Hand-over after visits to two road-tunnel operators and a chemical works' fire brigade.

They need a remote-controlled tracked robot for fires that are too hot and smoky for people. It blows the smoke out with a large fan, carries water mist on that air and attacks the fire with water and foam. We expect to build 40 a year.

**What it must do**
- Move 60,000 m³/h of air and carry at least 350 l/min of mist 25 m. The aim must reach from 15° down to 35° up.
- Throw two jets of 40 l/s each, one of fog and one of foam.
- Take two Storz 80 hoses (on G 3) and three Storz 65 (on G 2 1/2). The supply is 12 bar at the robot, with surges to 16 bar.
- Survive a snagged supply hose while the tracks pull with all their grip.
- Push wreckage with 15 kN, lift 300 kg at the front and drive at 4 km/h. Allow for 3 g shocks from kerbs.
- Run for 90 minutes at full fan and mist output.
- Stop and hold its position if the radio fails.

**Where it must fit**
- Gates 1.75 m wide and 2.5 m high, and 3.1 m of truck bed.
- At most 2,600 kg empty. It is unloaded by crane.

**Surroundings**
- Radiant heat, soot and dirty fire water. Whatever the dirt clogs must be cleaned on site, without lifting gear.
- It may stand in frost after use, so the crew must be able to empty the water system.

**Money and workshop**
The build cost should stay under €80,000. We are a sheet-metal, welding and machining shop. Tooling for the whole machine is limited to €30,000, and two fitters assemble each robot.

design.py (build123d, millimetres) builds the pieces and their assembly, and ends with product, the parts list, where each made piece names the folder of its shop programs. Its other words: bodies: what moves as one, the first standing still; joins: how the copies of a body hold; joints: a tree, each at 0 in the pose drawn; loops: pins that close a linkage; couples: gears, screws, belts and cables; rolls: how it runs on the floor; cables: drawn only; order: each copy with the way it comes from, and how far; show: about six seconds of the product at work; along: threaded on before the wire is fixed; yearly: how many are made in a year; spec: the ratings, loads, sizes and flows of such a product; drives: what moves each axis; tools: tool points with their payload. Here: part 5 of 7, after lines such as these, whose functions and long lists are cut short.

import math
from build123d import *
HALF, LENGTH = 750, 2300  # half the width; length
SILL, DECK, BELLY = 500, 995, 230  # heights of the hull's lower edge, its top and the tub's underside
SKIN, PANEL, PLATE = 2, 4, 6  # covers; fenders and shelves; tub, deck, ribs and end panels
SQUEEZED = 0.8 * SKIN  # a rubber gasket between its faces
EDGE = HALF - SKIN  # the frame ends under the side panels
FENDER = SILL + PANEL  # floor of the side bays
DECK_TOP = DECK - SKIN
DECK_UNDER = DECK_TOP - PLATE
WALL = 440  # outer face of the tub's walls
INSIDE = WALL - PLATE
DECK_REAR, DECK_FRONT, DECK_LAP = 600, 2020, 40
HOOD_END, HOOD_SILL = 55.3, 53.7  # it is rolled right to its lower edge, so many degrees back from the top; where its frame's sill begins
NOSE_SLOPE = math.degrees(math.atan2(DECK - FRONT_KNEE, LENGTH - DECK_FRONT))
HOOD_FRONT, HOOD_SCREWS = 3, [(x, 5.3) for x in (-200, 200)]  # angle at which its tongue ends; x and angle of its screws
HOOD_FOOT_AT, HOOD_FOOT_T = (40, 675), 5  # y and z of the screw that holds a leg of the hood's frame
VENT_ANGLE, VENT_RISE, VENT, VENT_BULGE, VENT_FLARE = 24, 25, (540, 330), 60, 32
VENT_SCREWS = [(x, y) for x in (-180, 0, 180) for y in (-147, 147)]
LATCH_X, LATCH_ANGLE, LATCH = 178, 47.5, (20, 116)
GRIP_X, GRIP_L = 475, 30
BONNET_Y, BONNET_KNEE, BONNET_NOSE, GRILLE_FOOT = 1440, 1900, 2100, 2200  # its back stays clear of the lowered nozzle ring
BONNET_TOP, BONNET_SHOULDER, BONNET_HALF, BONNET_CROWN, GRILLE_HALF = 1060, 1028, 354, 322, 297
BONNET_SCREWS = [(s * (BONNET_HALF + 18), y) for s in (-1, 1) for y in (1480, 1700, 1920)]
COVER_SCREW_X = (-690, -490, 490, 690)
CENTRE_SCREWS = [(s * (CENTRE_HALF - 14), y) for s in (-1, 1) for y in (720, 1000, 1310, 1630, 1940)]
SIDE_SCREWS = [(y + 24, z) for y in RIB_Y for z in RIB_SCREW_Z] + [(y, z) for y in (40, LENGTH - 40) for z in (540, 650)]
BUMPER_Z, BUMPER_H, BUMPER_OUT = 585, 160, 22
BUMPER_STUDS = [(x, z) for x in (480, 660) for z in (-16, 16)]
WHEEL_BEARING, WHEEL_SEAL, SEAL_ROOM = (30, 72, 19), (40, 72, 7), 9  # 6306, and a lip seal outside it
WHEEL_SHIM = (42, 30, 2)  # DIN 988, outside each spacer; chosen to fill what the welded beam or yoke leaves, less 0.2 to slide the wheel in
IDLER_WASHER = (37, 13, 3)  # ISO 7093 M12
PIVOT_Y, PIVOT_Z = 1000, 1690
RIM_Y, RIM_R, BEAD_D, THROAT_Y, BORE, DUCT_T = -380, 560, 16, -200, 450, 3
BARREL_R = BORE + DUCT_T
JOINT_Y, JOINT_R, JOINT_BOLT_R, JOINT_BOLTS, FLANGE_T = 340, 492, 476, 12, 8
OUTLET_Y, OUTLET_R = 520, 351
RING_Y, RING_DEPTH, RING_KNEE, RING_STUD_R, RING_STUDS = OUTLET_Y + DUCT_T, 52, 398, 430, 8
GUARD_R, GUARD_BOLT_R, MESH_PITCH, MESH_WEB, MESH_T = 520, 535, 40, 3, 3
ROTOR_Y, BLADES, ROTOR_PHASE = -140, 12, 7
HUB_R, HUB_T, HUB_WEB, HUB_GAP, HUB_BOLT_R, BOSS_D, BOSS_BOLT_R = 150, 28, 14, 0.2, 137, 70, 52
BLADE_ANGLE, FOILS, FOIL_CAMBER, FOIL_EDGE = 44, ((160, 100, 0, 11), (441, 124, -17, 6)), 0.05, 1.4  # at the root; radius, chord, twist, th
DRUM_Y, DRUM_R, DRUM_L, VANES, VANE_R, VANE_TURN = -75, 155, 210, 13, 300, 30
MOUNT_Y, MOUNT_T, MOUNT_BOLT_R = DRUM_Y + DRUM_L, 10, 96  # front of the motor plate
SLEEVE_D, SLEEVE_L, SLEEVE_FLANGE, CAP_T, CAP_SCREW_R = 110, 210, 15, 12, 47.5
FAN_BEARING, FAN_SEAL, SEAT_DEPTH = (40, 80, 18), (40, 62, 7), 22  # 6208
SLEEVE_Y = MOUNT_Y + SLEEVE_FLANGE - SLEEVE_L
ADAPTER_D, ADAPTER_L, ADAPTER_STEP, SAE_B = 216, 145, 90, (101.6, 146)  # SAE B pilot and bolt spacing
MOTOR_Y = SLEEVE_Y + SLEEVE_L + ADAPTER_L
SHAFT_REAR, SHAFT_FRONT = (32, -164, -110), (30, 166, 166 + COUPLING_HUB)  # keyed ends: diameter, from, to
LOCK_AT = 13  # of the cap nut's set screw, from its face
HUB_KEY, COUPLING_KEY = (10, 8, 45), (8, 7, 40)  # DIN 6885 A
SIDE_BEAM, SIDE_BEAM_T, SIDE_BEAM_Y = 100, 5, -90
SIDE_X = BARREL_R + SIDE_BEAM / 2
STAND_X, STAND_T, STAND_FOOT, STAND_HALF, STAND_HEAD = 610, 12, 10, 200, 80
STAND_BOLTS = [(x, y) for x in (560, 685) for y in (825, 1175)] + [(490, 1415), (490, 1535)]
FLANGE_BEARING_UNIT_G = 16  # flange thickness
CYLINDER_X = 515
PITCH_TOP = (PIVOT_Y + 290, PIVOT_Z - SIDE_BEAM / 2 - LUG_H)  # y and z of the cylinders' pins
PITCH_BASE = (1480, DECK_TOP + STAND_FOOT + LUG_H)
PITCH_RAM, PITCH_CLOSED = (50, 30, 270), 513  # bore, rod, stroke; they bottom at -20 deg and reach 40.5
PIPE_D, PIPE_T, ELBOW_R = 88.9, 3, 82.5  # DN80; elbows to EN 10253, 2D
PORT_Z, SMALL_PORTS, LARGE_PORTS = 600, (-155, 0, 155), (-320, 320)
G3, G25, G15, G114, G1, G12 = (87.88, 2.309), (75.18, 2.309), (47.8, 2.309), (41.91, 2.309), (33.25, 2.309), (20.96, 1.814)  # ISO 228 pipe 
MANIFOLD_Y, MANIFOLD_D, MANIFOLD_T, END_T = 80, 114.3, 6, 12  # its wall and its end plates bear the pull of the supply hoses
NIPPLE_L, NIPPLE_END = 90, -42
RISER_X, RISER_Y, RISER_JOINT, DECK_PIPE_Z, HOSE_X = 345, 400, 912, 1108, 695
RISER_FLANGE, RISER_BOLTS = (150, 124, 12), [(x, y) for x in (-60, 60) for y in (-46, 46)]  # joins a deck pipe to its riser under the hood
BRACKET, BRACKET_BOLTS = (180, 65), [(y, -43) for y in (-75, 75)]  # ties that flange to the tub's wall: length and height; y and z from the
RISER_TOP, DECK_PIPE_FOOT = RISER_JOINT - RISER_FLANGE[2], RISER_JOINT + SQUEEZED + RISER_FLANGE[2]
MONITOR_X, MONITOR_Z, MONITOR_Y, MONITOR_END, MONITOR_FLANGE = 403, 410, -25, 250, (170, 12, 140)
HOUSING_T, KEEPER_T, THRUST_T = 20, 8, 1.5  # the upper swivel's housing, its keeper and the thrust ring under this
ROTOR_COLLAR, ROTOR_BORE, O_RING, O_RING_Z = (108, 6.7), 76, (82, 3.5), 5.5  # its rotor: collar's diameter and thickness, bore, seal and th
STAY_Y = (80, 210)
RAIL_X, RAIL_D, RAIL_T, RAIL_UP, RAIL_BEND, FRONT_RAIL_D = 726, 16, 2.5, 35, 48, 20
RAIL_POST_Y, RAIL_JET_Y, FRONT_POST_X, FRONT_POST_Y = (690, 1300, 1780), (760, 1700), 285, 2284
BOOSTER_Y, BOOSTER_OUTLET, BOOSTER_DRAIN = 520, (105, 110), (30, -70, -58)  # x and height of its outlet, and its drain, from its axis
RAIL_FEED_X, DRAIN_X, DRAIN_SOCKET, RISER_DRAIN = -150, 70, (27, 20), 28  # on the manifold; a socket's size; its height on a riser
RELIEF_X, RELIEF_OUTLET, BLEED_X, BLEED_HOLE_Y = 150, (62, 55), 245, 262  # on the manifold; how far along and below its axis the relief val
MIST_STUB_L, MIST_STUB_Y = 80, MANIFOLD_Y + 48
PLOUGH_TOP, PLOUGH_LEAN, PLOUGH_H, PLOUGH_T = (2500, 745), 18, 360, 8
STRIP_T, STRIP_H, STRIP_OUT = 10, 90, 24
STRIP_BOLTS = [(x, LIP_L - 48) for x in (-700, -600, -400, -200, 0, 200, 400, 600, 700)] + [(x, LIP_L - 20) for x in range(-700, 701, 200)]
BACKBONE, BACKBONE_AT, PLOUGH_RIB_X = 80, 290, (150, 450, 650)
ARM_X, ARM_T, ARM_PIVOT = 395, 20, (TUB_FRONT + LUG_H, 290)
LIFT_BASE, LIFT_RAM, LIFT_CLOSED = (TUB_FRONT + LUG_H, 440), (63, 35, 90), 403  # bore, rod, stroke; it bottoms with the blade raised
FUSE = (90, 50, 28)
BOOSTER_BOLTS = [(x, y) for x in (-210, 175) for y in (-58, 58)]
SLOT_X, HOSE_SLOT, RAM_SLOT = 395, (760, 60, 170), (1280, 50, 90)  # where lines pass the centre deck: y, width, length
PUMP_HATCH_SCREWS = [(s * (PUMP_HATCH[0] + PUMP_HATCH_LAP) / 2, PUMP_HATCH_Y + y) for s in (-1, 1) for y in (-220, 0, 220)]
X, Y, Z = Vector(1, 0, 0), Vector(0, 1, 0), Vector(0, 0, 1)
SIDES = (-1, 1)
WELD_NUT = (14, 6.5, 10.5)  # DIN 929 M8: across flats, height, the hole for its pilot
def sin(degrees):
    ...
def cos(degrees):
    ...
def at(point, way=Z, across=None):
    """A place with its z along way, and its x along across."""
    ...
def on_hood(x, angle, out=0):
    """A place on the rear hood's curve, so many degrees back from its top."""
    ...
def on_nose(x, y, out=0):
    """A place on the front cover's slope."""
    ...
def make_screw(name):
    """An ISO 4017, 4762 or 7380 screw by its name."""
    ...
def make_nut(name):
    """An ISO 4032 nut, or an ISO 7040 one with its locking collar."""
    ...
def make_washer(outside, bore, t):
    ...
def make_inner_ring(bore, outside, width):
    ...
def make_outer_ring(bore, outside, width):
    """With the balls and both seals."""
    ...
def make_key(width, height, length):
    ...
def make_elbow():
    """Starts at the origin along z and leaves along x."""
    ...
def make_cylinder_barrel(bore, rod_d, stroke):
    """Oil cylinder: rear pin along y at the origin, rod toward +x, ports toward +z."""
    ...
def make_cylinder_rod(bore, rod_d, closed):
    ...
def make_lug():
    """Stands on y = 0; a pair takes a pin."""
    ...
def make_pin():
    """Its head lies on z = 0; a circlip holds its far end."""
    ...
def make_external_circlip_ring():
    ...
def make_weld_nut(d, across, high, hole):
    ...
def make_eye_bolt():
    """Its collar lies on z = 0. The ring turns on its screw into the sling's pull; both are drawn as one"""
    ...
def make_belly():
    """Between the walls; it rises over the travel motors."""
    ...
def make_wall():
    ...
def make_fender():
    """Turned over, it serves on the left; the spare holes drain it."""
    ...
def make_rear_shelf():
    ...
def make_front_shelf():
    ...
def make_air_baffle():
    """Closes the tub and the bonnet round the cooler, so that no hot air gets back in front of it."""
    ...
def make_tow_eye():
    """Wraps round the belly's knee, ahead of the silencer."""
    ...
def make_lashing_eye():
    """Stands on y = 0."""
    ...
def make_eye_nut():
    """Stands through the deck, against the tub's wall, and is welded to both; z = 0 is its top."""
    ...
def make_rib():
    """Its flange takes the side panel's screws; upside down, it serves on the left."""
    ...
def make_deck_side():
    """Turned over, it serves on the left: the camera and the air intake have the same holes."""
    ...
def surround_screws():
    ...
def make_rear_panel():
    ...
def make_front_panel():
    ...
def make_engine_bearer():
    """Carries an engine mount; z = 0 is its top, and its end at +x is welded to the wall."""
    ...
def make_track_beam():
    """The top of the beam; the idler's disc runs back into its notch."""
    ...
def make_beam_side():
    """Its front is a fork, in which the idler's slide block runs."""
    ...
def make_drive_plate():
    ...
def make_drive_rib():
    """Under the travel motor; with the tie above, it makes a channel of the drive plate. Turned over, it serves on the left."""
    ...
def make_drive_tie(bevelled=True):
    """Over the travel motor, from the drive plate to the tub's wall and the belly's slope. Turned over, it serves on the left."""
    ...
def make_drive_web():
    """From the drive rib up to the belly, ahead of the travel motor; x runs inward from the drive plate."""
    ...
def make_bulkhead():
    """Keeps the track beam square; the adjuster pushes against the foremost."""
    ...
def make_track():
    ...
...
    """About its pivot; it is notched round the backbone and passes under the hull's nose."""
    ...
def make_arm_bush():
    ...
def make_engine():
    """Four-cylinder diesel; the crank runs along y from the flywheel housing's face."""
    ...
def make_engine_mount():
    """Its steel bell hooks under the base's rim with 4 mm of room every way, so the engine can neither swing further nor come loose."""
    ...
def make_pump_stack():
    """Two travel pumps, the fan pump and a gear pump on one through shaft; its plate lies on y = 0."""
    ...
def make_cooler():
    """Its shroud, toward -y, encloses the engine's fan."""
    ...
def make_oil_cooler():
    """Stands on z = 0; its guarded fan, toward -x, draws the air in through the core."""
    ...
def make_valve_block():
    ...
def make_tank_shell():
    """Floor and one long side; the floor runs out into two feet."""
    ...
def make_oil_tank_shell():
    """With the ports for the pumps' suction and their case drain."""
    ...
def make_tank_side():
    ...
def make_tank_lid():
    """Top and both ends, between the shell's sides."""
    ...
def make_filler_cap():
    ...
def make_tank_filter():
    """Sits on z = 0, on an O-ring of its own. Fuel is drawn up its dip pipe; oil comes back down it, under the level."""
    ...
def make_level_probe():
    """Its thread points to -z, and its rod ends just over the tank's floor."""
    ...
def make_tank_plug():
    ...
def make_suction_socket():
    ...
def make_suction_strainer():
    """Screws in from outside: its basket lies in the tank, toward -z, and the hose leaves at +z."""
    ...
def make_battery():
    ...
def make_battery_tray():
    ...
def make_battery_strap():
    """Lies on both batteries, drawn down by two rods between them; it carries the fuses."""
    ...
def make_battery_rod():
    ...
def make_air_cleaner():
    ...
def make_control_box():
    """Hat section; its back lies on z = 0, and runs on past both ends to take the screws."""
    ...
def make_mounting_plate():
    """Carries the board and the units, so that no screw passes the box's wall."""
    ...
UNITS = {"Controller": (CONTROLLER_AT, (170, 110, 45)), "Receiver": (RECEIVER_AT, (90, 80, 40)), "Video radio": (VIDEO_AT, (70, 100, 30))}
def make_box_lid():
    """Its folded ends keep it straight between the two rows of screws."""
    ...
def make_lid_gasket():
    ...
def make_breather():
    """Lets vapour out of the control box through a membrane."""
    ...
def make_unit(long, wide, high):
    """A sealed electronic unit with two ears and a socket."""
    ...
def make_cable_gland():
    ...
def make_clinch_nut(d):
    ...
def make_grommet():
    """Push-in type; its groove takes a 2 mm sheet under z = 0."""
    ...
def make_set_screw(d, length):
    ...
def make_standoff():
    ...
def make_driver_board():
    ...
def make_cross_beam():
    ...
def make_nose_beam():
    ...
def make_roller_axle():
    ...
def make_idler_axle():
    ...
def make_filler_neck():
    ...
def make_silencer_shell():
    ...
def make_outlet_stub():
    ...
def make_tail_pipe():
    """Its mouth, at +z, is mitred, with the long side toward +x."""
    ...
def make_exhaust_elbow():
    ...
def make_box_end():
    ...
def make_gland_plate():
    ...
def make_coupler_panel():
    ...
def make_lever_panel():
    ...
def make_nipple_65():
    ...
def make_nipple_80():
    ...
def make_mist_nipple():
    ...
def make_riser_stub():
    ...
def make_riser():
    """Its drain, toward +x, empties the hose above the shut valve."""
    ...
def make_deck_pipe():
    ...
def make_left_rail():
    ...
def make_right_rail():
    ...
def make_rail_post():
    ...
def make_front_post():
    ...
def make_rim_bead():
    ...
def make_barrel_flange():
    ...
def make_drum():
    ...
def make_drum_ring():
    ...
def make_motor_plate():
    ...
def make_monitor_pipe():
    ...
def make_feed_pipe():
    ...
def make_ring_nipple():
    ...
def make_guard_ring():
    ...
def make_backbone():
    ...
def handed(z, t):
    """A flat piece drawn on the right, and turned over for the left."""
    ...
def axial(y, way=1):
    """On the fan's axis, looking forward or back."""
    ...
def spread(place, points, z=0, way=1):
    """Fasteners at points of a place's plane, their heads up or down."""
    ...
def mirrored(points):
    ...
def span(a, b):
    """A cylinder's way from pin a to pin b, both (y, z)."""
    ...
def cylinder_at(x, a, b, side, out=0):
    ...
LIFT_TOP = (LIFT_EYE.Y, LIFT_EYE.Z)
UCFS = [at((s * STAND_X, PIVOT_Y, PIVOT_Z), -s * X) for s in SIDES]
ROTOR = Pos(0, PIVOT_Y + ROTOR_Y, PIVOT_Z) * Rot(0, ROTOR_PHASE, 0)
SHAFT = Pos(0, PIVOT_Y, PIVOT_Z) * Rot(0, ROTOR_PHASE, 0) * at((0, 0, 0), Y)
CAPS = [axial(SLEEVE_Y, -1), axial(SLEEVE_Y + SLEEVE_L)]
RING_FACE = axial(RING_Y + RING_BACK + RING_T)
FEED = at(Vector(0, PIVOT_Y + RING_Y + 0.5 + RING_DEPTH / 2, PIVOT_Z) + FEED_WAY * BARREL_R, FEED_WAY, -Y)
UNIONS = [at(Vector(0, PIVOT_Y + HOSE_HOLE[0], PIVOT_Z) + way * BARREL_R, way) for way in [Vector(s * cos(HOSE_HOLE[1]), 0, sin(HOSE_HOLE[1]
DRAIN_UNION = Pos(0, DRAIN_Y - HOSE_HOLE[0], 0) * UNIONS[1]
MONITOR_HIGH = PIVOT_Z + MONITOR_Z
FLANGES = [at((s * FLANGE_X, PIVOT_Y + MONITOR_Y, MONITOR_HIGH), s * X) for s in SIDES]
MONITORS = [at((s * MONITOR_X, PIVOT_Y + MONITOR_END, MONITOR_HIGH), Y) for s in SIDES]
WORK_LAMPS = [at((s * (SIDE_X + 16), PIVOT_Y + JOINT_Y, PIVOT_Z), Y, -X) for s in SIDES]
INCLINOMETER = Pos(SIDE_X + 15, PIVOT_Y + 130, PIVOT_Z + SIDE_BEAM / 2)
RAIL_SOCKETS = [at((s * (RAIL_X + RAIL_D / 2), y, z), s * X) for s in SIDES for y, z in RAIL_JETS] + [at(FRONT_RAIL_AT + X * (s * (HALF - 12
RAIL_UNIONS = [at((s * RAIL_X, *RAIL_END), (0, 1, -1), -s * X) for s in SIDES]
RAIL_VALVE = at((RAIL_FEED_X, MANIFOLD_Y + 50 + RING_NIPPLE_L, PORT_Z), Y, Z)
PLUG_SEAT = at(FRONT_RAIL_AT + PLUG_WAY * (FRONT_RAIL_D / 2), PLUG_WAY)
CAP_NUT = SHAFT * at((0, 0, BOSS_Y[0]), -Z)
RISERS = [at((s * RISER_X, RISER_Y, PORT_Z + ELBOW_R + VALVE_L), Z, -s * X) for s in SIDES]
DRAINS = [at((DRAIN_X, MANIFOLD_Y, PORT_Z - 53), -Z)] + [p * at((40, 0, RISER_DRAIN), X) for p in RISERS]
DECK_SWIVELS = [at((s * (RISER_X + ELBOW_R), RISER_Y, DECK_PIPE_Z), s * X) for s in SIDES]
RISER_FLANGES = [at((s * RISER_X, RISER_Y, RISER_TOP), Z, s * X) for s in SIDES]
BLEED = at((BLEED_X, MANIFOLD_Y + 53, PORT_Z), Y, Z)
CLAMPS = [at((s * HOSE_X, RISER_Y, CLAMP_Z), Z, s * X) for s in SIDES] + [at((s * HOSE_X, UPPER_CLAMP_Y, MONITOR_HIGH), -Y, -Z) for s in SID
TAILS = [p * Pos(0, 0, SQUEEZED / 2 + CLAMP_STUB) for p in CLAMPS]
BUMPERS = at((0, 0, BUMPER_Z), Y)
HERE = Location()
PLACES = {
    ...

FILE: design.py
    "Nipple 80": [at((x, NIPPLE_END + NIPPLE_L, PORT_Z), -Y) for x in LARGE_PORTS],
    "Storz 65": [at((x, NIPPLE_END, PORT_Z), -Y) for x in SMALL_PORTS],
    "Storz 80": [at((x, NIPPLE_END, PORT_Z), -Y) for x in LARGE_PORTS],
    "Mist nipple": [at((0, MIST_STUB_Y, PORT_Z), Y)],
    "Relief nipple": [at((RELIEF_X, MIST_STUB_Y, PORT_Z), Y)],
    "Relief valve": [at((RELIEF_X, MIST_STUB_Y + MIST_STUB_L, PORT_Z), Y, -Z)],
    "Bleed socket": [BLEED],
    "Bleed valve": [BLEED * Pos(0, 0, DRAIN_SOCKET[1])],
    "Rail nipple": [at((RAIL_FEED_X, MANIFOLD_Y + 50, PORT_Z), Y)],
    "Rail valve": [RAIL_VALVE],
    "Strainer": [at((0, MIST_STUB_Y + MIST_STUB_L, PORT_Z), Y, -Z)],
    "Booster pump": [Pos(0, BOOSTER_Y, FENDER)],
    "Booster bolt": spread(Pos(0, BOOSTER_Y, FENDER), BOOSTER_BOLTS, 10),
    "Reducing valve": [at((BOOSTER_OUTLET[0], BOOSTER_Y, PORT_Z + BOOSTER_OUTLET[1]), Z, -X)],
    "Drain socket": DRAINS,
    "Drain valve": [p * Pos(0, 0, DRAIN_SOCKET[1]) for p in DRAINS] + [at(Vector(0, BOOSTER_Y, PORT_Z) + Vector(BOOSTER_DRAIN), -Y)]
    + [p * Pos(0, 0, UNION_DRAIN) for p in RAIL_UNIONS] + [RAIL_VALVE * at(RAIL_VALVE_DRAIN, -X)],
    "Riser stub": [at((s * RISER_X, RISER_STUB_Y, PORT_Z), Y) for s in SIDES],
    "Riser elbow": [at((s * RISER_X, RISER_Y - ELBOW_R, PORT_Z), Y, Z) for s in SIDES],
    "Monitor valve": [Pos(s * RISER_X, RISER_Y, PORT_Z + ELBOW_R) for s in SIDES],
    "Riser": RISERS,
    "Riser flange": RISER_FLANGES,
    "Riser bracket": RISER_FLANGES,
    "Bracket bolt": [p * at((WALL - RISER_X, y, z), X) for p in RISER_FLANGES for y, z in BRACKET_BOLTS],
    "Bracket nut": [p * at((INSIDE - PLATE - RISER_X, y, z), -X) for p in RISER_FLANGES for y, z in BRACKET_BOLTS],
    "Riser gasket": [p * Pos(0, 0, RISER_FLANGE[2]) for p in RISER_FLANGES],
    "Deck flange": [p * Pos(0, 0, RISER_FLANGE[2] + SQUEEZED) for p in RISER_FLANGES],
    "Riser bolt": [p * at((x, y, -PLATE * (x > 0)), -Z) for p in RISER_FLANGES for x, y in RISER_BOLTS],
    "Pipe collar": [Pos(s * RISER_X, RISER_Y, 0) for s in SIDES],
    "Deck pipe": [Pos(s * RISER_X, RISER_Y, DECK_PIPE_FOOT) for s in SIDES],
    "Deck elbow": [p for s in SIDES for p in (at((s * RISER_X, RISER_Y, DECK_PIPE_Z - ELBOW_R), Z, s * X), at((s * (HOSE_X - ELBOW_R), RISER_Y, DECK_PIPE_Z), s * X, Z))],
    "Deck swivel": DECK_SWIVELS,
    "Deck swivel rotor": DECK_SWIVELS,
    "Clamp stub": [p * at((0, 0, e * SQUEEZED / 2), e * Z) for p in CLAMPS for e in SIDES],
    "Clamp gasket": CLAMPS,
    "Hose tail": TAILS,
    "Hose end": TAILS,
    "Hose ferrule": TAILS,
    "Hose swivel rotor": FLANGES,
    "Swivel seal": [p * Pos(0, 0, O_RING_Z) for p in FLANGES],
    "Hose elbow": [at((s * (HOSE_X - ELBOW_R), PIVOT_Y + MONITOR_Y, MONITOR_HIGH), s * X, -Y) for s in SIDES],
    "Pipe clamp": [p * at((0, 0, 0), e * Z) for p in CLAMPS for e in SIDES],
    "Left rail": [Pos(-RAIL_X, 0, 0)],
    "Right rail": [Pos(RAIL_X, 0, 0)],
    "Rail union": RAIL_UNIONS,
    "Front rail": [at(FRONT_RAIL_AT, X, (0, -cos(NOSE_SLOPE), sin(NOSE_SLOPE)))],
    "Rail post": [Pos(s * RAIL_X, y, DECK_TOP) for s in SIDES for y in RAIL_POST_Y],
    "Front post": [on_nose(s * FRONT_POST_X, FRONT_POST_Y) for s in SIDES],
    "Rail screw": spread(HERE, mirrored([(RAIL_X, y) for y in RAIL_POST_Y]), DECK_UNDER, -1),
    "Front post screw": [on_nose(s * FRONT_POST_X, FRONT_POST_Y) * at((0, 0, -SKIN), -Z) for s in SIDES],
    "Nozzle socket": RAIL_SOCKETS,
    "Rail nozzle": [p * Pos(0, 0, 16) for p in RAIL_SOCKETS],
    "Plug socket": [PLUG_SEAT],
    "Rail plug": [PLUG_SEAT * Pos(0, 0, 16)],
    # covers
    "Hood frame": [HERE],
    "Hood foot": [Pos(x, 0, 0) for x in (PLATE - EDGE, EDGE - PLATE - HOOD_FOOT_T)],
    "Foot screw": [at((s * (EDGE - PLATE - HOOD_FOOT_T), *HOOD_FOOT_AT), -s * X) for s in SIDES],
    "Hood nut": [on_hood(x, angle, -SKIN) * Rot(180, 0, 0) for x, angle in HOOD_SCREWS],
    "Hood screw": [on_hood(x, angle, SKIN) for x, angle in HOOD_SCREWS],
    "Rear hood": [HERE],
    "Hood grip": [on_hood(s * GRIP_X, HOOD_END - 0.5, SKIN) * at((0, 0, 5), X) for s in SIDES],
    "Vent frame": [on_hood(0, VENT_ANGLE, VENT_RISE)],
    "Vent plate": [on_hood(0, VENT_ANGLE, VENT_RISE)],
    "Vent nut": spread(on_hood(0, VENT_ANGLE, VENT_RISE), VENT_SCREWS, -SKIN, -1),
    "Vent screw": spread(on_hood(0, VENT_ANGLE, VENT_RISE), VENT_SCREWS, 1.5),
    "Hood latch": [on_hood(s * LATCH_X, LATCH_ANGLE, SKIN) for s in SIDES],
    "Centre deck": [Pos(0, 0, DECK_TOP)],
    "Hose grommet": spread(HERE, mirrored([(SLOT_X, HOSE_SLOT[0])]), DECK),
    "Ram grommet": spread(HERE, mirrored([(SLOT_X, RAM_SLOT[0])]), DECK),
    "Pump hatch": [Pos(0, 0, DECK)],
    "Pump hatch nut": spread(HERE, PUMP_HATCH_SCREWS, DECK_TOP, -1),
    "Pump hatch screw": spread(HERE, PUMP_HATCH_SCREWS, DECK + SKIN),
    "Front cover": [HERE],
    "Deck screw": spread(HERE, CENTRE_SCREWS + [(x, y) for y in (DECK_REAR + 20, DECK_FRONT - 22) for x in COVER_SCREW_X], DECK),
    "Bonnet": [HERE],
    "Bonnet back": [Pos(0, BONNET_Y, 0)],
    "Grille": [HERE],
    "Grille wing": [at((s * (BONNET_HALF - 4), BONNET_NOSE + 1, 0), Vector(s * WING_RUN.X, WING_RUN.Y).cross(Z), (s * WING_RUN.X, WING_RUN.Y, 0)) for s in SIDES],
    "Bonnet nut": spread(HERE, BONNET_SCREWS, DECK_TOP, -1),
    "Bonnet screw": spread(HERE, BONNET_SCREWS, DECK + SKIN),
    "Side panel": [Pos(-HALF, 0, 0)],
    "Cooler panel": [Pos(EDGE, 0, 0)],
    "Side screw": [at((s * HALF, y, z), s * X) for s in SIDES for y, z in SIDE_SCREWS],
    "Bumper": [Pos(0, 0, BUMPER_Z) * Rot(0, 90 - 90 * s, 0) for s in SIDES],
    "Bumper stud": spread(BUMPERS, mirrored(BUMPER_STUDS)),
    "Bumper nut": spread(BUMPERS, mirrored(BUMPER_STUDS), PLATE),
    "Reflector": [at((s * (HALF - 79), -SKIN, BUMPER_Z), -Y) for s in SIDES],
    "Port surround": [at((0, 0, PORT_Z), -Y)],
    "Surround screw": spread(at((0, 0, PORT_Z), -Y), surround_screws(), 8),
    # stands and pitch cylinders
    "Stand foot": handed(DECK_TOP, STAND_FOOT),
    "Stand plate": [at((x, PIVOT_Y, PIVOT_Z), X) for x in (-STAND_X - STAND_T, STAND_X)],
    "Stand gusset": [Pos(s * (STAND_X + STAND_T), PIVOT_Y + e * 150, DECK_TOP + STAND_FOOT) * Rot(e * GUSSET_LEAN, 0, 0) * at((0, 0, 0), -s * Y, s * X) for s in SIDES for e in SIDES],
    "Stand bolt": spread(HERE, mirrored(STAND_BOLTS), DECK_TOP + STAND_FOOT),
    "Stand nut": spread(HERE, mirrored(STAND_BOLTS), DECK_UNDER, -1),
    "Pivot housing": UCFS,
    "Pivot outer ring": UCFS,
    "Pivot inner ring": UCFS,
    "Pivot bolt": [q for p in UCFS for q in spread(p, UCF_BOLTS, -STAND_T, -1)],
    "Pivot nut": [q for p in UCFS for q in spread(p, UCF_BOLTS, FLANGE_BEARING_UNIT_G)],
    "Pitch cylinder": [cylinder_at(s * CYLINDER_X, PITCH_BASE, PITCH_TOP, -1) for s in SIDES],
    "Pitch rod": [cylinder_at(s * CYLINDER_X, PITCH_BASE, PITCH_TOP, -1, span(PITCH_BASE, PITCH_TOP).length - PITCH_CLOSED) for s in SIDES],
    # duct
    "Barrel": [axial(THROAT_Y)],
    "Wall union": UNIONS,
    "Drain union": [DRAIN_UNION],
    "Bell mouth": [axial(THROAT_Y - SKIN, -1)],
    "Rim bead": [axial(RIM_Y + SKIN + BEAD_D / 2) * Rot(0, 0, 90)],
    "Barrel flange": [axial(JOINT_Y - FLANGE_T)],
    "Drum": [axial(DRUM_Y) * Rot(0, 0, 15)],
    "Drum ring": [axial(MOUNT_Y - 2 * MOUNT_T)],
    "Motor plate": [axial(MOUNT_Y - MOUNT_T)],
    "Plate screw": spread(axial(MOUNT_Y), PLATE_HOLES),
    "Guide vane": [Pos(0, PIVOT_Y + 10, PIVOT_Z) * Rot(0, 360 / VANES * k + 3, 0) for k in range(VANES)],
    "Side beam": [Pos(s * SIDE_X, PIVOT_Y, PIVOT_Z) for s in SIDES],
    "Beam cap": [at((s * SIDE_X, PIVOT_Y + SIDE_BEAM_Y, PIVOT_Z), -Y) for s in SIDES],
    "Lamp cap": [at((s * SIDE_X, PIVOT_Y + JOINT_Y - FLANGE_T, PIVOT_Z), Y, s * X) for s in SIDES],
    "Trunnion": [at((s * (BARREL_R + 0.5), PIVOT_Y, PIVOT_Z), s * X) for s in SIDES],
    "Monitor stay": [axial(y) * Rot(0, 0, math.degrees(math.atan2(-s * MONITOR_X, -MONITOR_Z))) for s in SIDES for y in STAY_Y],
    "Monitor pipe": [at((s * MONITOR_X, PIVOT_Y + MONITOR_Y + ELBOW_R, MONITOR_HIGH), Y) for s in SIDES],
    "Monitor nipple": MONITORS,
    "Monitor elbow": [at((s * (MONITOR_X + ELBOW_R), PIVOT_Y + MONITOR_Y, MONITOR_HIGH), -s * X, Y) for s in SIDES],
    "Feed pipe": [at((s * (MONITOR_X + ELBOW_R), PIVOT_Y + MONITOR_Y, MONITOR_HIGH), s * X) for s in SIDES],
    "Feed flange": [p * Pos(0, 0, -SQUEEZED - MONITOR_FLANGE[1]) for p in FLANGES],
    "Flange gasket": [p * Pos(0, 0, -SKIN) for p in FLANGES],
    "Hose swivel": FLANGES,
    "Thrust ring": [p * Pos(0, 0, HOUSING_T - THRUST_T) for p in FLANGES],
    "Swivel keeper": [p * Pos(0, 0, HOUSING_T) * Rot(0, 0, turn) for p in FLANGES for turn in (0, 180)],
    "Flange bolt": [q for p in FLANGES for q in spread(p, FLANGE_HOLES, -SQUEEZED - MONITOR_FLANGE[1], -1)],
    "Flange nut": [q for p in FLANGES for q in spread(p, FLANGE_HOLES, HOUSING_T + KEEPER_T)],
    "Foam tube": [MONITORS[0] * Pos(0, 0, NIPPLE_L)],
    "Fog nozzle": [MONITORS[1] * Pos(0, 0, NIPPLE_L)],
    "Fog nozzle nut": [MONITORS[1] * Pos(0, 0, NIPPLE_L)],
    "Cone": [axial(OUTLET_Y, -1)],
    "Cone screw": spread(axial(JOINT_Y), JOINT_HOLES, DUCT_T),
    "Cone flange": [axial(RING_Y - FLANGE_T)],
    "Ring back": [axial(RING_Y)],
    "Ring face": [RING_FACE],
    "Ring band": [axial(RING_Y + 0.5)],
    "Ring skid": [axial(RING_Y + RING_DEPTH)],
    "Ring stud": spread(axial(RING_Y), STUD_HOLES, 0, -1),
    "Ring nut": spread(axial(RING_Y), STUD_HOLES, -FLANGE_T, -1),
    "Drain plug": spread(axial(RING_Y), [(0, RING_STUD_R)], 0, -1),
    "Ring nipple": [FEED],
    "Feed elbow": [FEED * Pos(0, 0, RING_NIPPLE_L)],
    "Mist nozzle": [RING_FACE * p * Pos(0, 0, 0.05) for p in RING_SEATS],
    "Guard mesh": [axial(RIM_Y, -1)],
    "Guard ring": [axial(RIM_Y - MESH_T - 3, -1) * Rot(0, 0, -90)],
    "Guard bolt": spread(axial(RIM_Y, -1), GUARD_BOLTS, MESH_T),
    "Guard nut": spread(axial(RIM_Y, -1), GUARD_BOLTS, -SKIN, -1),
    "Work lamp": WORK_LAMPS,
    "Work lamp lens": [q for p in WORK_LAMPS for q in spread(p, [(-18, 18), (18, 18)], 67)],
    "Inclinometer": [INCLINOMETER],
    "Inclinometer screw": spread(INCLINOMETER, [(0, -29), (0, 29)], 6),
    # rotor and its drive
    "Bearing sleeve": [axial(SLEEVE_Y)],
    "Fan bearing inner ring": [axial(y) for y in BEARING_Y],
    "Fan bearing outer ring": [axial(y) for y in BEARING_Y],
    "Bearing cap": CAPS,
    "Shaft seal": [p * Pos(0, 0, CAP_T - FAN_SEAL[2]) for p in CAPS],
    "Cap screw": [q for p in CAPS for q in spread(p, CAP_HOLES, CAP_T)],
    "Fan shaft": [SHAFT],
    "Hub key": [SHAFT * at((KEY_SEAT[0], 0, KEY_Y[0]), X, Z)],
    "Coupling key": [SHAFT * at((KEY_SEAT[1], 0, KEY_Y[1]), X, Z)],
    "Coupling": [SHAFT * Pos(0, 0, SHAFT_FRONT[1])],
    "Coupling screw": [SHAFT * at((x, 0, SHAFT_FRONT[1] + z), X * x) * Pos(0, 0, 16) for x, _, z in COUPLING_TIPS],
    "Motor adapter": [CAPS[1]],
    "Adapter screw": spread(CAPS[1], MOUNT_HOLES, 10),
    "Fan motor": [axial(MOTOR_Y)],
    "Fan motor shaft": [SHAFT * Pos(0, 0, MOTOR_Y)],
    "Fan motor bolt": spread(axial(MOTOR_Y), [(0, s * SAE_B[1] / 2) for s in SIDES], 16),
    "Hub boss": [SHAFT],
    "Hub half": [ROTOR * at((0, s * HUB_GAP, 0), s * Y) for s in SIDES],
    "Fan blade": [ROTOR * Rot(0, 360 / BLADES * k, 0) * Rot(0, 0, -BLADE_ANGLE) for k in range(BLADES)],
    "Hub bolt": spread(SHAFT, HUB_BOLTS, ROTOR_Y - HUB_GAP - HUB_T, -1),
    "Hub nut": spread(SHAFT, HUB_BOLTS, ROTOR_Y + HUB_GAP + HUB_T),
    "Boss screw": spread(SHAFT, BOSS_BOLTS, ROTOR_Y - HUB_GAP - HUB_WEB, -1),
    "Cap nut": [CAP_NUT],
    "Lock screw": [CAP_NUT * at((30, 0, LOCK_AT), X)],
    # pushing blade
    "Plough plate": [PLOUGH],
    "Backbone": [PLOUGH * at((0, BACKBONE_AT, PLOUGH_T + BACKBONE / 2), X)],
    "Plough arm": [at((s * ARM_X, *ARM_PIVOT), X) for s in SIDES],
    "Arm bush": [at((s * ARM_X + e * ARM_T / 2, *ARM_PIVOT), e * X) for s in SIDES for e in SIDES],
    "Plough rib": [PLOUGH * Pos(s * x, 0, 0) for s in SIDES for x in PLOUGH_RIB_X],
    "Wear strip": [PLOUGH * LIP * Pos(0, 0, PLOUGH_T)],
    "Strip bolt": spread(PLOUGH * LIP, STRIP_BOLTS, 0, -1),
    "Strip nut": spread(PLOUGH * LIP, STRIP_BOLTS, PLOUGH_T + STRIP_T),
    "Lift cylinder": [cylinder_at(0, LIFT_BASE, LIFT_TOP, 1)],
    "Lift rod": [cylinder_at(0, LIFT_BASE, LIFT_TOP, 1, span(LIFT_BASE, LIFT_TOP).length - LIFT_CLOSED)],
}
SCREWS = {  # class 8.8, and 10.9 on the undercarriage; those without a locking nut go in with thread locker
    "Travel motor screw": "ISO4762 M12x35", "Sprocket screw": "ISO4762 M12x45", "Roller bolt": "ISO4017 M12x25", "Idler screw": "ISO4017 M12x25", "Yoke bolt": "ISO4017 M12x40",
    "Pump screw": "ISO4762 M10x30", "Cooler bolt": "ISO4017 M8x20", "Valve block bolt": "ISO4017 M8x25", "Hatch screw": "ISO7380 M6x10", "Pump hatch screw": "ISO7380 M5x8", "Tank bolt": "ISO4017 M8x16", "Cleaner bolt": "ISO4017 M8x20",
    "Intake screw": "ISO7380 M8x16", "Strap bolt": "ISO4017 M8x20", "Silencer screw": "ISO4017 M8x16", "Oil cooler bolt": "ISO4017 M8x16", "Box screw": "ISO4762 M6x10", "Unit screw": "ISO4762 M4x8", "Fuse screw": "ISO4762 M4x10",
    "Board screw": "ISO4762 M3x6", "Lid screw": "ISO7380 M4x12", "Recess bolt": "ISO4017 M8x16", "Lever screw": "ISO4762 M6x20", "Camera screw": "ISO4762 M8x55", "Manifold bolt": "ISO4017 M12x20",
    "Riser bolt": "ISO4017 M12x35", "Bracket bolt": "ISO4017 M10x30", "Plate screw": "ISO4762 M8x20",
    "Booster bolt": "ISO4017 M8x25", "Rail screw": "ISO4762 M6x16", "Front post screw": "ISO4762 M6x12", "Vent screw": "ISO7380 M4x8", "Deck screw": "ISO7380 M6x10", "Bonnet screw": "ISO7380 M5x8",
    "Side screw": "ISO7380 M6x10", "Foot screw": "ISO4762 M6x10", "Hood screw": "ISO7380 M5x8", "Surround screw": "ISO7380 M6x16", "Stand bolt": "ISO4017 M12x35", "Pivot bolt": "ISO4017 M14x50", "Flange bolt": "ISO4017 M10x55",
    "Cone screw": "ISO4762 M8x12", "Guard bolt": "ISO4017 M6x16", "Inclinometer screw": "ISO4762 M5x12", "Cap screw": "ISO4762 M6x20", "Adapter screw": "ISO4762 M10x35", "Fan motor bolt": "ISO4017 M12x35",
    "Hub bolt": "ISO4762 M8x70", "Boss screw": "ISO4762 M8x40", "Strip bolt": "ISO4017 M10x35",
}
NUTS = {
    "Adjuster nut": "ISO7040 M20", "Mount nut": "ISO7040 M12", "Engine nut": "ISO7040 M12", "Strap nut": "ISO4032 M8", "Headlamp nut": "ISO7040 M8", "Stand nut": "ISO7040 M12", "Pivot nut": "ISO7040 M14",
    "Bumper nut": "ISO7040 M8", "Flange nut": "ISO7040 M10", "Ring nut": "ISO7040 M8", "Guard nut": "ISO7040 M6", "Hub nut": "ISO7040 M8", "Strip nut": "ISO7040 M10", "Filter nut": "ISO7040 M8", "Battery nut": "ISO7040 M8", "Bracket nut": "ISO7040 M10", "Lever nut": "ISO7040 M6",
}


def copies(name, piece):
    return [place * piece for place in PLACES[name]]


def fasteners(name):
    return copies(name, make_screw(SCREWS[name]) if name in SCREWS else make_nut(NUTS[name]))


if __name__ == "__main__":
    assembly = Compound(children=[
        *copies("Belly", make_belly()),  # Belly
        *copies("Wall", make_wall()),  # Wall
        *copies("Cross beam", make_cross_beam()),  # Cross beam
        *copies("Nose beam", make_nose_beam()),  # Nose beam
        *copies("Fender", make_fender()),  # Fender
        *copies("Rear shelf", make_rear_shelf()),  # Rear shelf
        *copies("Front shelf", make_front_shelf()),  # Front shelf

        *copies("Rib", make_rib()),  # Rib
        *copies("Deck side", make_deck_side()),  # Deck side
        *copies("Weld nut", make_weld_nut(8, *WELD_NUT)),  # Weld nut
        *copies("Eye nut", make_eye_nut()),  # Eye nut
        *copies("Eye bolt", make_eye_bolt()),  # Eye bolt
        *copies("Tow eye", make_tow_eye()),  # Tow eye
        *copies("Lashing eye", make_lashing_eye()),  # Lashing eye
        *copies("Air baffle", make_air_baffle()),  # Air baffle
        *copies("Rear panel", make_rear_panel()),  # Rear panel
        *copies("Latch keeper", make_latch_keeper()),  # Latch keeper
        *copies("Front panel", make_front_panel()),  # Front panel
        *copies("Engine bearer", make_engine_bearer()),  # Engine bearer
        *copies("Track beam", make_track_beam()),  # Track beam
        *copies("Beam side", make_beam_side()),  # Beam side
        *copies("Drive plate", make_drive_plate()),  # Drive plate
        *copies("Drive rib", make_drive_rib()),  # Drive rib
        *copies("Drive tie", make_drive_tie()),  # Drive tie
        *copies("Drive web", make_drive_web()),  # Drive web
        *copies("Bulkhead", make_bulkhead()),  # Bulkhead
        *copies("Lug", make_lug()),  # Lug
        *copies("Pin", make_pin()),  # Pin
        *copies("Pin circlip", make_external_circlip_ring()),  # Pin circlip
        *copies("Track", make_track()),  # Track
        *copies("Travel motor", make_travel_motor()),  # Travel motor
        *copies("Travel hub", make_travel_hub()),  # Travel hub
        *fasteners("Travel motor screw"),  # Travel motor screw
        *copies("Sprocket", make_sprocket()),  # Sprocket
        *fasteners("Sprocket screw"),  # Sprocket screw
        *copies("Roller", make_roller()),  # Roller
        *copies("Roller axle", make_roller_axle()),  # Roller axle
        *copies("Idler hub", make_idler_hub()),  # Idler hub
        *copies("Idler disc", make_idler_disc()),  # Idler disc
        *copies("Idler axle", make_idler_axle()),  # Idler axle
        *copies("Wheel bearing inner ring", make_inner_ring(*WHEEL_BEARING)),  # Wheel bearing inner ring
        *copies("Wheel bearing outer ring", make_outer_ring(*WHEEL_BEARING)),  # Wheel bearing outer ring
        *copies("Wheel seal", make_shaft_seal(*WHEEL_SEAL)),  # Wheel seal
        *copies("Spacer", make_spacer()),  # Spacer
        *copies("Wheel shim", make_washer(*WHEEL_SHIM)),  # Wheel shim
        *copies("Slide block", make_slide_block()),  # Slide block
        *copies("Idler washer", make_washer(*IDLER_WASHER)),  # Idler washer
        *fasteners("Roller bolt"),  # Roller bolt
        *fasteners("Idler screw"),  # Idler screw
        *copies("Yoke leg", make_yoke_leg()),  # Yoke leg
        *copies("Yoke web", make_yoke_web()),  # Yoke web
        *fasteners("Yoke bolt"),  # Yoke bolt
        *copies("Track adjuster", make_track_adjuster()),  # Track adjuster
        *fasteners("Adjuster nut"),  # Adjuster nut
        *copies("Engine mount", make_engine_mount()),  # Engine mount
        *fasteners("Mount nut"),  # Mount nut
        *copies("Engine", make_engine()),  # Engine
        *fasteners("Engine nut"),  # Engine nut
        *copies("Pump stack", make_pump_stack()),  # Pump stack
        *fasteners("Pump screw"),  # Pump screw
        *copies("Cooler", make_cooler()),  # Cooler
        *fasteners("Cooler bolt"),  # Cooler bolt
        *copies("Oil cooler", make_oil_cooler()),  # Oil cooler
        *fasteners("Oil cooler bolt"),  # Oil cooler bolt
        *copies("Valve block", make_valve_block()),  # Valve block
        *fasteners("Valve block bolt"),  # Valve block bolt
        *copies("Tank shell", make_tank_shell()),  # Tank shell
        *copies("Oil tank shell", make_oil_tank_shell()),  # Oil tank shell
        *copies("Tank side", make_tank_side()),  # Tank side
        *copies("Tank lid", make_tank_lid()),  # Tank lid
        *copies("Tank socket", make_drain_socket()),  # Tank socket
        *copies("Level probe", make_level_probe()),  # Level probe
        *copies("Tank plug", make_tank_plug()),  # Tank plug
        *copies("Suction socket", make_suction_socket()),  # Suction socket
        *copies("Suction strainer", make_suction_strainer()),  # Suction strainer
        *copies("Case nipple", make_ring_nipple()),  # Case nipple
        *copies("Case elbow", make_feed_elbow()),  # Case elbow
        *copies("Filler neck", make_filler_neck()),  # Filler neck
        *copies("Filler cap", make_filler_cap()),  # Filler cap
        *copies("Tank filter", make_tank_filter()),  # Tank filter
        *copies("Filter stud", make_weld_stud()),  # Filter stud
        *fasteners("Filter nut"),  # Filter nut
        *copies("Tank hatch", make_tank_hatch()),  # Tank hatch
        *fasteners("Hatch screw"),  # Hatch screw
        *fasteners("Tank bolt"),  # Tank bolt
        *copies("Air cleaner", make_air_cleaner()),  # Air cleaner
        *fasteners("Cleaner bolt"),  # Cleaner bolt
        *copies("Intake cone", make_intake_cone()),  # Intake cone
        *fasteners("Intake screw"),  # Intake screw
        *copies("Rain cap", make_rain_cap()),  # Rain cap
        *copies("Silencer shell", make_silencer_shell()),  # Silencer shell
        *copies("Silencer end", make_silencer_end()),  # Silencer end
        *copies("Baffle", make_baffle()),  # Baffle
        *copies("Outlet stub", make_outlet_stub()),  # Outlet stub
        *copies("Tail clamp", make_exhaust_clamp()),  # Tail clamp
        *copies("Tail pipe", make_tail_pipe()),  # Tail pipe
        *copies("Exhaust elbow", make_exhaust_elbow()),  # Exhaust elbow
        *copies("Exhaust clamp", make_exhaust_clamp()),  # Exhaust clamp
        *copies("Downpipe", make_downpipe()),  # Downpipe
        *copies("Exhaust bellows", make_exhaust_bellows()),  # Exhaust bellows
        *copies("Downpipe lagging", make_downpipe_lagging()),  # Downpipe lagging
        *copies("Elbow lagging", make_elbow_lagging()),  # Elbow lagging
        *copies("Silencer strap", make_silencer_strap()),  # Silencer strap
        *fasteners("Strap bolt"),  # Strap bolt
        *fasteners("Strap nut"),  # Strap nut
        *fasteners("Silencer screw"),  # Silencer screw
        *copies("Battery tray", make_battery_tray()),  # Battery tray
        *copies("Battery", make_battery()),  # Battery
        *copies("Battery strap", make_battery_strap()),  # Battery strap
        *copies("Battery bolt", make_battery_rod()),  # Battery bolt
        *fasteners("Battery nut"),  # Battery nut
        *copies("Control box", make_control_box()),  # Control box
        *copies("Box end", make_box_end()),  # Box end
        *copies("Breather", make_breather()),  # Breather
        *copies("Breather nut", make_panel_nut(16)),  # Breather nut
        *copies("Gland plate", make_gland_plate()),  # Gland plate
        *copies("Cable gland", make_cable_gland()),  # Cable gland
        *copies("Gland nut", make_panel_nut(20)),  # Gland nut
        *copies("Mounting plate", make_mounting_plate()),  # Mounting plate
        *fasteners("Box screw"),  # Box screw
        *copies("Controller", make_unit(*UNITS["Controller"][1])),  # Controller
        *copies("Receiver", make_unit(*UNITS["Receiver"][1])),  # Receiver
        *copies("Video radio", make_unit(*UNITS["Video radio"][1])),  # Video radio
        *fasteners("Unit screw"),  # Unit screw
        *copies("Standoff", make_standoff()),  # Standoff
        *copies("Driver board", make_driver_board()),  # Driver board
        *fasteners("Board screw"),  # Board screw
        *copies("Lid nut", make_clinch_nut(4)),  # Lid nut
        *copies("Lid gasket", make_lid_gasket()),  # Lid gasket
        *copies("Box lid", make_box_lid()),  # Box lid
        *fasteners("Lid screw"),  # Lid screw
        *copies("Coupler panel", make_coupler_panel()),  # Coupler panel
        *copies("Lever panel", make_lever_panel()),  # Lever panel
        *fasteners("Recess bolt"),  # Recess bolt
        *copies("Oil coupler", make_oil_coupler()),  # Oil coupler
        *copies("Battery isolator", make_battery_isolator()),  # Battery isolator
        *copies("Coupler nut", make_panel_nut(22)),  # Coupler nut
        *copies("Main fuse", make_unit(*FUSE)),  # Main fuse
        *fasteners("Fuse screw"),  # Fuse screw
        *copies("Lever valve", make_lever_valve()),  # Lever valve
        *fasteners("Lever screw"),  # Lever screw
        *fasteners("Lever nut"),  # Lever nut
        *copies("Antenna", make_antenna()),  # Antenna
        *copies("Antenna nut", make_panel_nut(16)),  # Antenna nut
        *copies("Stop button", make_stop_button()),  # Stop button
        *copies("Stop button nut", make_panel_nut(22)),  # Stop button nut
        *copies("Camera damper", make_camera_damper()),  # Camera damper
        *copies("Camera base", make_camera_base()),  # Camera base
        *copies("Camera yoke", make_camera_yoke()),  # Camera yoke
        *copies("Camera head", make_camera_head()),  # Camera head
        *copies("Camera window", make_lens(52, 3)),  # Camera window
        *copies("Camera lamp", make_lens(46, 3)),  # Camera lamp
        *fasteners("Camera screw"),  # Camera screw
        *copies("Headlamp", make_headlamp()),  # Headlamp
        *copies("Headlamp glass", make_headlamp_glass()),  # Headlamp glass
        *copies("Grommet", make_grommet()),  # Grommet
        *fasteners("Headlamp nut"),  # Headlamp nut
        *copies("Manifold", make_manifold()),  # Manifold
        *copies("Manifold end", make_manifold_end()),  # Manifold end
        *copies("Manifold shim", make_manifold_shim()),  # Manifold shim
        *fasteners("Manifold bolt"),  # Manifold bolt
        *copies("Nipple 65", make_nipple_65()),  # Nipple 65
        *copies("Nipple 80", make_nipple_80()),  # Nipple 80
        *copies("Storz 65", make_storz(G25, 112)),  # Storz 65
        *copies("Storz 80", make_storz(G3, 128)),  # Storz 80
        *copies("Mist nipple", make_mist_nipple()),  # Mist nipple
        *copies("Relief nipple", make_mist_nipple()),  # Relief nipple
        *copies("Relief valve", make_relief_valve()),  # Relief valve
        *copies("Bleed socket", make_drain_socket()),  # Bleed socket
        *copies("Bleed valve", make_bleed_valve()),  # Bleed valve
        *copies("Rail nipple", make_ring_nipple()),  # Rail nipple
        *copies("Rail valve", make_rail_valve()),  # Rail valve
        *copies("Strainer", make_strainer()),  # Strainer
        *copies("Booster pump", make_booster_pump()),  # Booster pump
        *copies("Reducing valve", make_reducing_valve()),  # Reducing valve
        *copies("Drain socket", make_drain_socket()),  # Drain socket
        *copies("Drain valve", make_drain_valve()),  # Drain valve
        *fasteners("Booster bolt"),  # Booster bolt
        *copies("Riser stub", make_riser_stub()),  # Riser stub
        *copies("Riser elbow", make_elbow()),  # Riser elbow
        *copies("Monitor valve", make_monitor_valve()),  # Monitor valve
        *copies("Riser", make_riser()),  # Riser
        *copies("Riser flange", make_riser_flange()),  # Riser flange
        *copies("Riser bracket", make_riser_bracket()),  # Riser bracket
        *fasteners("Bracket bolt"),  # Bracket bolt
        *fasteners("Bracket nut"),  # Bracket nut
        *copies("Riser gasket", make_riser_gasket()),  # Riser gasket
        *copies("Deck flange", make_deck_flange()),  # Deck flange
        *fasteners("Riser bolt"),  # Riser bolt
        *copies("Pipe collar", make_pipe_collar()),  # Pipe collar
        *copies("Deck pipe", make_deck_pipe()),  # Deck pipe
        *copies("Deck elbow", make_elbow()),  # Deck elbow
        *copies("Deck swivel", make_deck_swivel()),  # Deck swivel
        *copies("Deck swivel rotor", make_swivel_rotor(DECK_ROTOR, SWIVEL_L)),  # Deck swivel rotor
        *copies("Clamp stub", make_clamp_stub()),  # Clamp stub
        *copies("Clamp gasket", make_clamp_gasket()),  # Clamp gasket
        *copies("Hose tail", make_hose_tail()),  # Hose tail
        *copies("Hose end", make_hose_end()),  # Hose end
        *copies("Hose ferrule", make_hose_ferrule()),  # Hose ferrule
        *copies("Pipe clamp", make_pipe_clamp()),  # Pipe clamp
        *copies("Left rail", make_left_rail()),  # Left rail
        *copies("Right rail", make_right_rail()),  # Right rail
        *copies("Rail union", make_rail_union()),  # Rail union
        *copies("Front rail", make_front_rail()),  # Front rail
        *copies("Rail post", make_rail_post()),  # Rail post
        *copies("Front post", make_front_post()),  # Front post
        *fasteners("Rail screw"),  # Rail screw
        *fasteners("Front post screw"),  # Front post screw
        *copies("Nozzle socket", make_nozzle_socket()),  # Nozzle socket
        *copies("Rail nozzle", make_mist_nozzle()),  # Rail nozzle
        *copies("Plug socket", make_nozzle_socket()),  # Plug socket
        *copies("Rail plug", make_drain_plug()),  # Rail plug
        *copies("Hood frame", make_hood_frame()),  # Hood frame
        *copies("Hood foot", make_hood_foot()),  # Hood foot
        *fasteners("Foot screw"),  # Foot screw
        *copies("Hood nut", make_clinch_nut(5)),  # Hood nut
        *fasteners("Hood screw"),  # Hood screw
        *copies("Rear hood", make_rear_hood()),  # Rear hood
        *copies("Hood grip", make_hood_grip()),  # Hood grip
        *copies("Vent frame", make_vent_frame()),  # Vent frame
        *copies("Vent plate", make_vent_plate()),  # Vent plate
        *copies("Vent nut", make_clinch_nut(4)),  # Vent nut
        *fasteners("Vent screw"),  # Vent screw
        *copies("Hood latch", make_hood_latch()),  # Hood latch
        *copies("Centre deck", make_centre_deck()),  # Centre deck
        *copies("Hose grommet", make_slot_grommet(*HOSE_SLOT[1:])),  # Hose grommet
        *copies("Ram grommet", make_slot_grommet(*RAM_SLOT[1:])),  # Ram grommet
        *copies("Pump hatch", make_pump_hatch()),  # Pump hatch
        *copies("Pump hatch nut", make_clinch_nut(5)),  # Pump hatch nut
        *fasteners("Pump hatch screw"),  # Pump hatch screw
        *copies("Front cover", make_front_cover()),  # Front cover
        *fasteners("Deck screw"),  # Deck screw
        *copies("Bonnet", make_bonnet()),  # Bonnet
        *copies("Bonnet back", make_bonnet_back()),  # Bonnet back
        *copies("Grille", make_grille()),  # Grille
        *copies("Grille wing", make_grille_wing()),  # Grille wing
        *copies("Bonnet nut", make_clinch_nut(5)),  # Bonnet nut
        *fasteners("Bonnet screw"),  # Bonnet screw
        *copies("Side panel", make_side_panel()),  # Side panel
        *copies("Cooler panel", make_cooler_panel()),  # Cooler panel
        *fasteners("Side screw"),  # Side screw
        *copies("Bumper", make_bumper()),  # Bumper
        *copies("Bumper stud", make_weld_stud()),  # Bumper stud
        *fasteners("Bumper nut"),  # Bumper nut
        *copies("Reflector", make_reflector()),  # Reflector
        *copies("Port surround", make_port_surround()),  # Port surround
        *fasteners("Surround screw"),  # Surround screw
        *copies("Stand foot", make_stand_foot()),  # Stand foot
        *copies("Stand plate", make_stand_plate()),  # Stand plate
        *copies("Stand gusset", make_stand_gusset()),  # Stand gusset
        *fasteners("Stand bolt"),  # Stand bolt
        *fasteners("Stand nut"),  # Stand nut
        *copies("Pivot housing", make_flange_bearing_unit_housing()),  # Pivot housing
        *copies("Pivot outer ring", make_flange_bearing_unit_outer_ring()),  # Pivot outer ring
        *copies("Pivot inner ring", make_flange_bearing_unit_inner_ring()),  # Pivot inner ring
        *fasteners("Pivot bolt"),  # Pivot bolt
        *fasteners("Pivot nut"),  # Pivot nut
        *copies("Pitch cylinder", make_cylinder_barrel(*PITCH_RAM)),  # Pitch cylinder
        *copies("Pitch rod", make_cylinder_rod(*PITCH_RAM[:2], PITCH_CLOSED)),  # Pitch rod
        *copies("Barrel", make_barrel()),  # Barrel
        *copies("Wall union", make_wall_union()),  # Wall union
        *copies("Drain union", make_drain_union()),  # Drain union
        *copies("Bell mouth", make_bell_mouth()),  # Bell mouth
        *copies("Rim bead", make_rim_bead()),  # Rim bead
        *copies("Barrel flange", make_barrel_flange()),  # Barrel flange
        *copies("Drum", make_drum()),  # Drum
        *copies("Drum ring", make_drum_ring()),  # Drum ring
        *copies("Motor plate", make_motor_plate()),  # Motor plate
        *fasteners("Plate screw"),  # Plate screw
        *copies("Guide vane", make_guide_vane()),  # Guide vane
        *copies("Side beam", make_side_beam()),  # Side beam
        *copies("Beam cap", make_beam_cap()),  # Beam cap
        *copies("Lamp cap", make_lamp_cap()),  # Lamp cap
        *copies("Trunnion", make_trunnion()),  # Trunnion
        *copies("Monitor stay", make_monitor_stay()),  # Monitor stay
        *copies("Monitor pipe", make_monitor_pipe()),  # Monitor pipe
        *copies("Monitor nipple", make_nipple_80()),  # Monitor nipple
        *copies("Monitor elbow", make_elbow()),  # Monitor elbow
        *copies("Feed pipe", make_feed_pipe()),  # Feed pipe
        *copies("Feed flange", make_feed_flange()),  # Feed flange
        *copies("Flange gasket", make_flange_gasket()),  # Flange gasket
        *copies("Hose swivel", make_hose_swivel()),  # Hose swivel
        *copies("Thrust ring", make_thrust_ring()),  # Thrust ring
        *copies("Swivel keeper", make_swivel_keeper()),  # Swivel keeper
        *copies("Hose swivel rotor", make_hose_swivel_rotor()),  # Hose swivel rotor
        *copies("Swivel seal", make_swivel_seal()),  # Swivel seal
        *copies("Hose elbow", make_elbow()),  # Hose elbow
        *fasteners("Flange bolt"),  # Flange bolt
        *fasteners("Flange nut"),  # Flange nut
        *copies("Foam tube", make_foam_tube()),  # Foam tube
        *copies("Fog nozzle", make_fog_nozzle()),  # Fog nozzle
        *copies("Fog nozzle nut", make_fog_nozzle_nut()),  # Fog nozzle nut
        *copies("Cone", make_cone()),  # Cone
        *fasteners("Cone screw"),  # Cone screw
        *copies("Cone flange", make_cone_flange()),  # Cone flange
        *copies("Ring back", make_ring_back()),  # Ring back
        *copies("Ring face", make_ring_face()),  # Ring face
        *copies("Ring band", make_ring_band()),  # Ring band
        *copies("Ring skid", make_ring_skid()),  # Ring skid
        *copies("Ring stud", make_weld_stud()),  # Ring stud
        *fasteners("Ring nut"),  # Ring nut
        *copies("Drain plug", make_drain_plug()),  # Drain plug
        *copies("Ring nipple", make_ring_nipple()),  # Ring nipple
        *copies("Feed elbow", make_feed_elbow()),  # Feed elbow
        *copies("Mist nozzle", make_mist_nozzle()),  # Mist nozzle
        *copies("Guard mesh", make_guard_mesh()),  # Guard mesh
        *copies("Guard ring", make_guard_ring()),  # Guard ring
        *fasteners("Guard bolt"),  # Guard bolt
        *fasteners("Guard nut"),  # Guard nut
        *copies("Work lamp", make_work_lamp()),  # Work lamp
        *copies("Work lamp lens", make_lens(32, 3)),  # Work lamp lens
        *copies("Inclinometer", make_inclinometer()),  # Inclinometer
        *fasteners("Inclinometer screw"),  # Inclinometer screw
        *copies("Bearing sleeve", make_bearing_sleeve()),  # Bearing sleeve
        *copies("Fan bearing inner ring", make_inner_ring(*FAN_BEARING)),  # Fan bearing inner ring
        *copies("Fan bearing outer ring", make_outer_ring(*FAN_BEARING)),  # Fan bearing outer ring
        *copies("Bearing cap", make_bearing_cap()),  # Bearing cap
        *copies("Shaft seal", make_shaft_seal(*FAN_SEAL)),  # Shaft seal
        *fasteners("Cap screw"),  # Cap screw
        *copies("Fan shaft", make_fan_shaft()),  # Fan shaft
        *copies("Hub key", make_key(*HUB_KEY)),  # Hub key
        *copies("Coupling key", make_key(*COUPLING_KEY)),  # Coupling key
        *copies("Coupling", make_coupling()),  # Coupling
        *copies("Coupling screw", make_set_screw(8, 16)),  # Coupling screw
        *copies("Motor adapter", make_motor_adapter()),  # Motor adapter
        *fasteners("Adapter screw"),  # Adapter screw
        *copies("Fan motor", make_fan_motor()),  # Fan motor
        *copies("Fan motor shaft", make_fan_motor_shaft()),  # Fan motor shaft
        *fasteners("Fan motor bolt"),  # Fan motor bolt
        *copies("Hub boss", make_hub_boss()),  # Hub boss
        *copies("Hub half", make_hub_half()),  # Hub half
        *copies("Fan blade", make_fan_blade()),  # Fan blade
        *fasteners("Hub bolt"),  # Hub bolt
        *fasteners("Hub nut"),  # Hub nut
        *fasteners("Boss screw"),  # Boss screw
        *copies("Cap nut", make_cap_nut()),  # Cap nut
        *copies("Lock screw", make_set_screw(6, 20)),  # Lock screw
        *copies("Plough plate", make_plough_plate()),  # Plough plate
        *copies("Backbone", make_backbone()),  # Backbone
        *copies("Plough arm", make_plough_arm()),  # Plough arm
        *copies("Arm bush", make_arm_bush()),  # Arm bush
        *copies("Plough rib", make_plough_rib()),  # Plough rib
        *copies("Wear strip", make_wear_strip()),  # Wear strip
        *fasteners("Strip bolt"),  # Strip bolt
        *fasteners("Strip nut"),  # Strip nut
        *copies("Lift cylinder", make_cylinder_barrel(*LIFT_RAM)),  # Lift cylinder
        *copies("Lift rod", make_cylinder_rod(*LIFT_RAM[:2], LIFT_CLOSED)),  # Lift rod
    ])


# ================================================================ the product
S235, S355, DC01, C45, CRMO, WEAR = "mild steel S235", "structural steel S355", "steel DC01", "steel C45", "alloy steel 42CrMo4", "wear steel 450 HB"
V2A, V2A_CUT, ALU, EPDM = "stainless steel 304", "stainless steel 303", "aluminium 6061-T6", "rubber EPDM"
RED, DARK_RED, FRAME, BLACK, SLATE, BLADE, GREY = "#d8142e paint", "#5e0f1a paint", "#26282c paint", "#16171a paint", "#363a46 paint", "#5b6674 paint", "#b9bcbe paint"
PALE, WHITE, SOOT, SATIN = "#b9c0b4 paint", "#e4e4e0 paint", "#45413c paint", "#d2d4d6 paint"
STEEL, BRIGHT, ZINC, BLACKENED, RUBBER = "stainless steel", "aluminium", "zinc steel", "blackened steel", "black rubber"


def made(folder, material, finish, **more):
    return {"folder": folder, "material": material, "finish": finish, **more}


def bought(name, material, finish, grams, *threads, **more):
    return {"bought": name, "material": material, "finish": finish, "grams": grams, **({"threads": [t for some in threads for t in some]} if threads else {}), **more}


def thread(size, z0, z1, points=((0, 0),), male=False):
    """Threads along z; size is a metric diameter, or (diameter, pitch)."""
    d, pitch = size if isinstance(size, tuple) else (size, COARSE[size])
    return [{"male": male, "d": d, "pitch": pitch, "from": [x, y, z0], "to": [x, y, z1]} for x, y in points]


COARSE = {3: 0.5, 4: 0.7, 5: 0.8, 6: 1, 8: 1.25, 10: 1.5, 12: 1.75, 16: 2, 20: 2.5}
TRAVEL_DRIVE = "hydraulic travel motor 18 cm3 with planetary gears 45:1 and spring brake, 3000 N m"
FAN_MOTOR = "hydraulic piston motor 45 cm3, 320 bar, 2600 rpm, SAE B, keyed shaft 1 inch x 60, with anti-cavitation valve"
PITCH_CYLINDER, LIFT_CYLINDER = ("hydraulic cylinder {}/{} x {}, eye ends for 25 mm pins, 180 bar".format(*size) for size in (PITCH_RAM, LIFT_RAM))
PTZ, UCF208 = "pan-tilt camera 24 V 45 W with two worm gear motors and slip ring, IP66", "flanged bearing unit UCF208, shaft 40, bolts 102 apart, with its clamp of two grub screws"
HEADLAMP, WORK_LAMP, STOP = "LED headlamp 24 V 18 W, 145 mm, IP67", "twin LED work lamp 24 V 20 W, IP67", "emergency stop button 22 mm, 40 mm head, twist release, 2 NC"
ELBOW = "butt-weld elbow 88.9 x 3, 90 deg, EN 10253 2D"
WHEEL_BALLS, FOG_NOZZLE = "ball bearing 6306-2RS C3, 30 x 72 x 19", "electric fog nozzle 40 l/s, 24 V 15 W, with swivel nut G 3"
DECK_SWIVEL, SLEEVE_CLAMP, HOSE_ELBOW = "swivel joint DN80, 16 bar, weld ends", "exhaust sleeve clamp 60 x 70", "swivel hose elbow G 1"
LAGGING_TAPE = "exhaust wrap, needled silica felt 15 mm under foil, 1000 C, with lacing wire"
PIECES = {
    "Belly": made("belly", S355, FRAME),
    "Wall": made("wall", S355, FRAME),
    "Cross beam": made("cross_beam", S355, FRAME),
    "Nose beam": made("nose_beam", S355, FRAME),
    "Fender": made("fender", S235, FRAME),
    "Rear shelf": made("rear_shelf", S235, FRAME),
    "Front shelf": made("front_shelf", S235, FRAME),
    "Rib": made("rib", S355, FRAME),
    "Deck side": made("deck_side", S355, RED),
    "Rear panel": made("rear_panel", S235, BLACK),
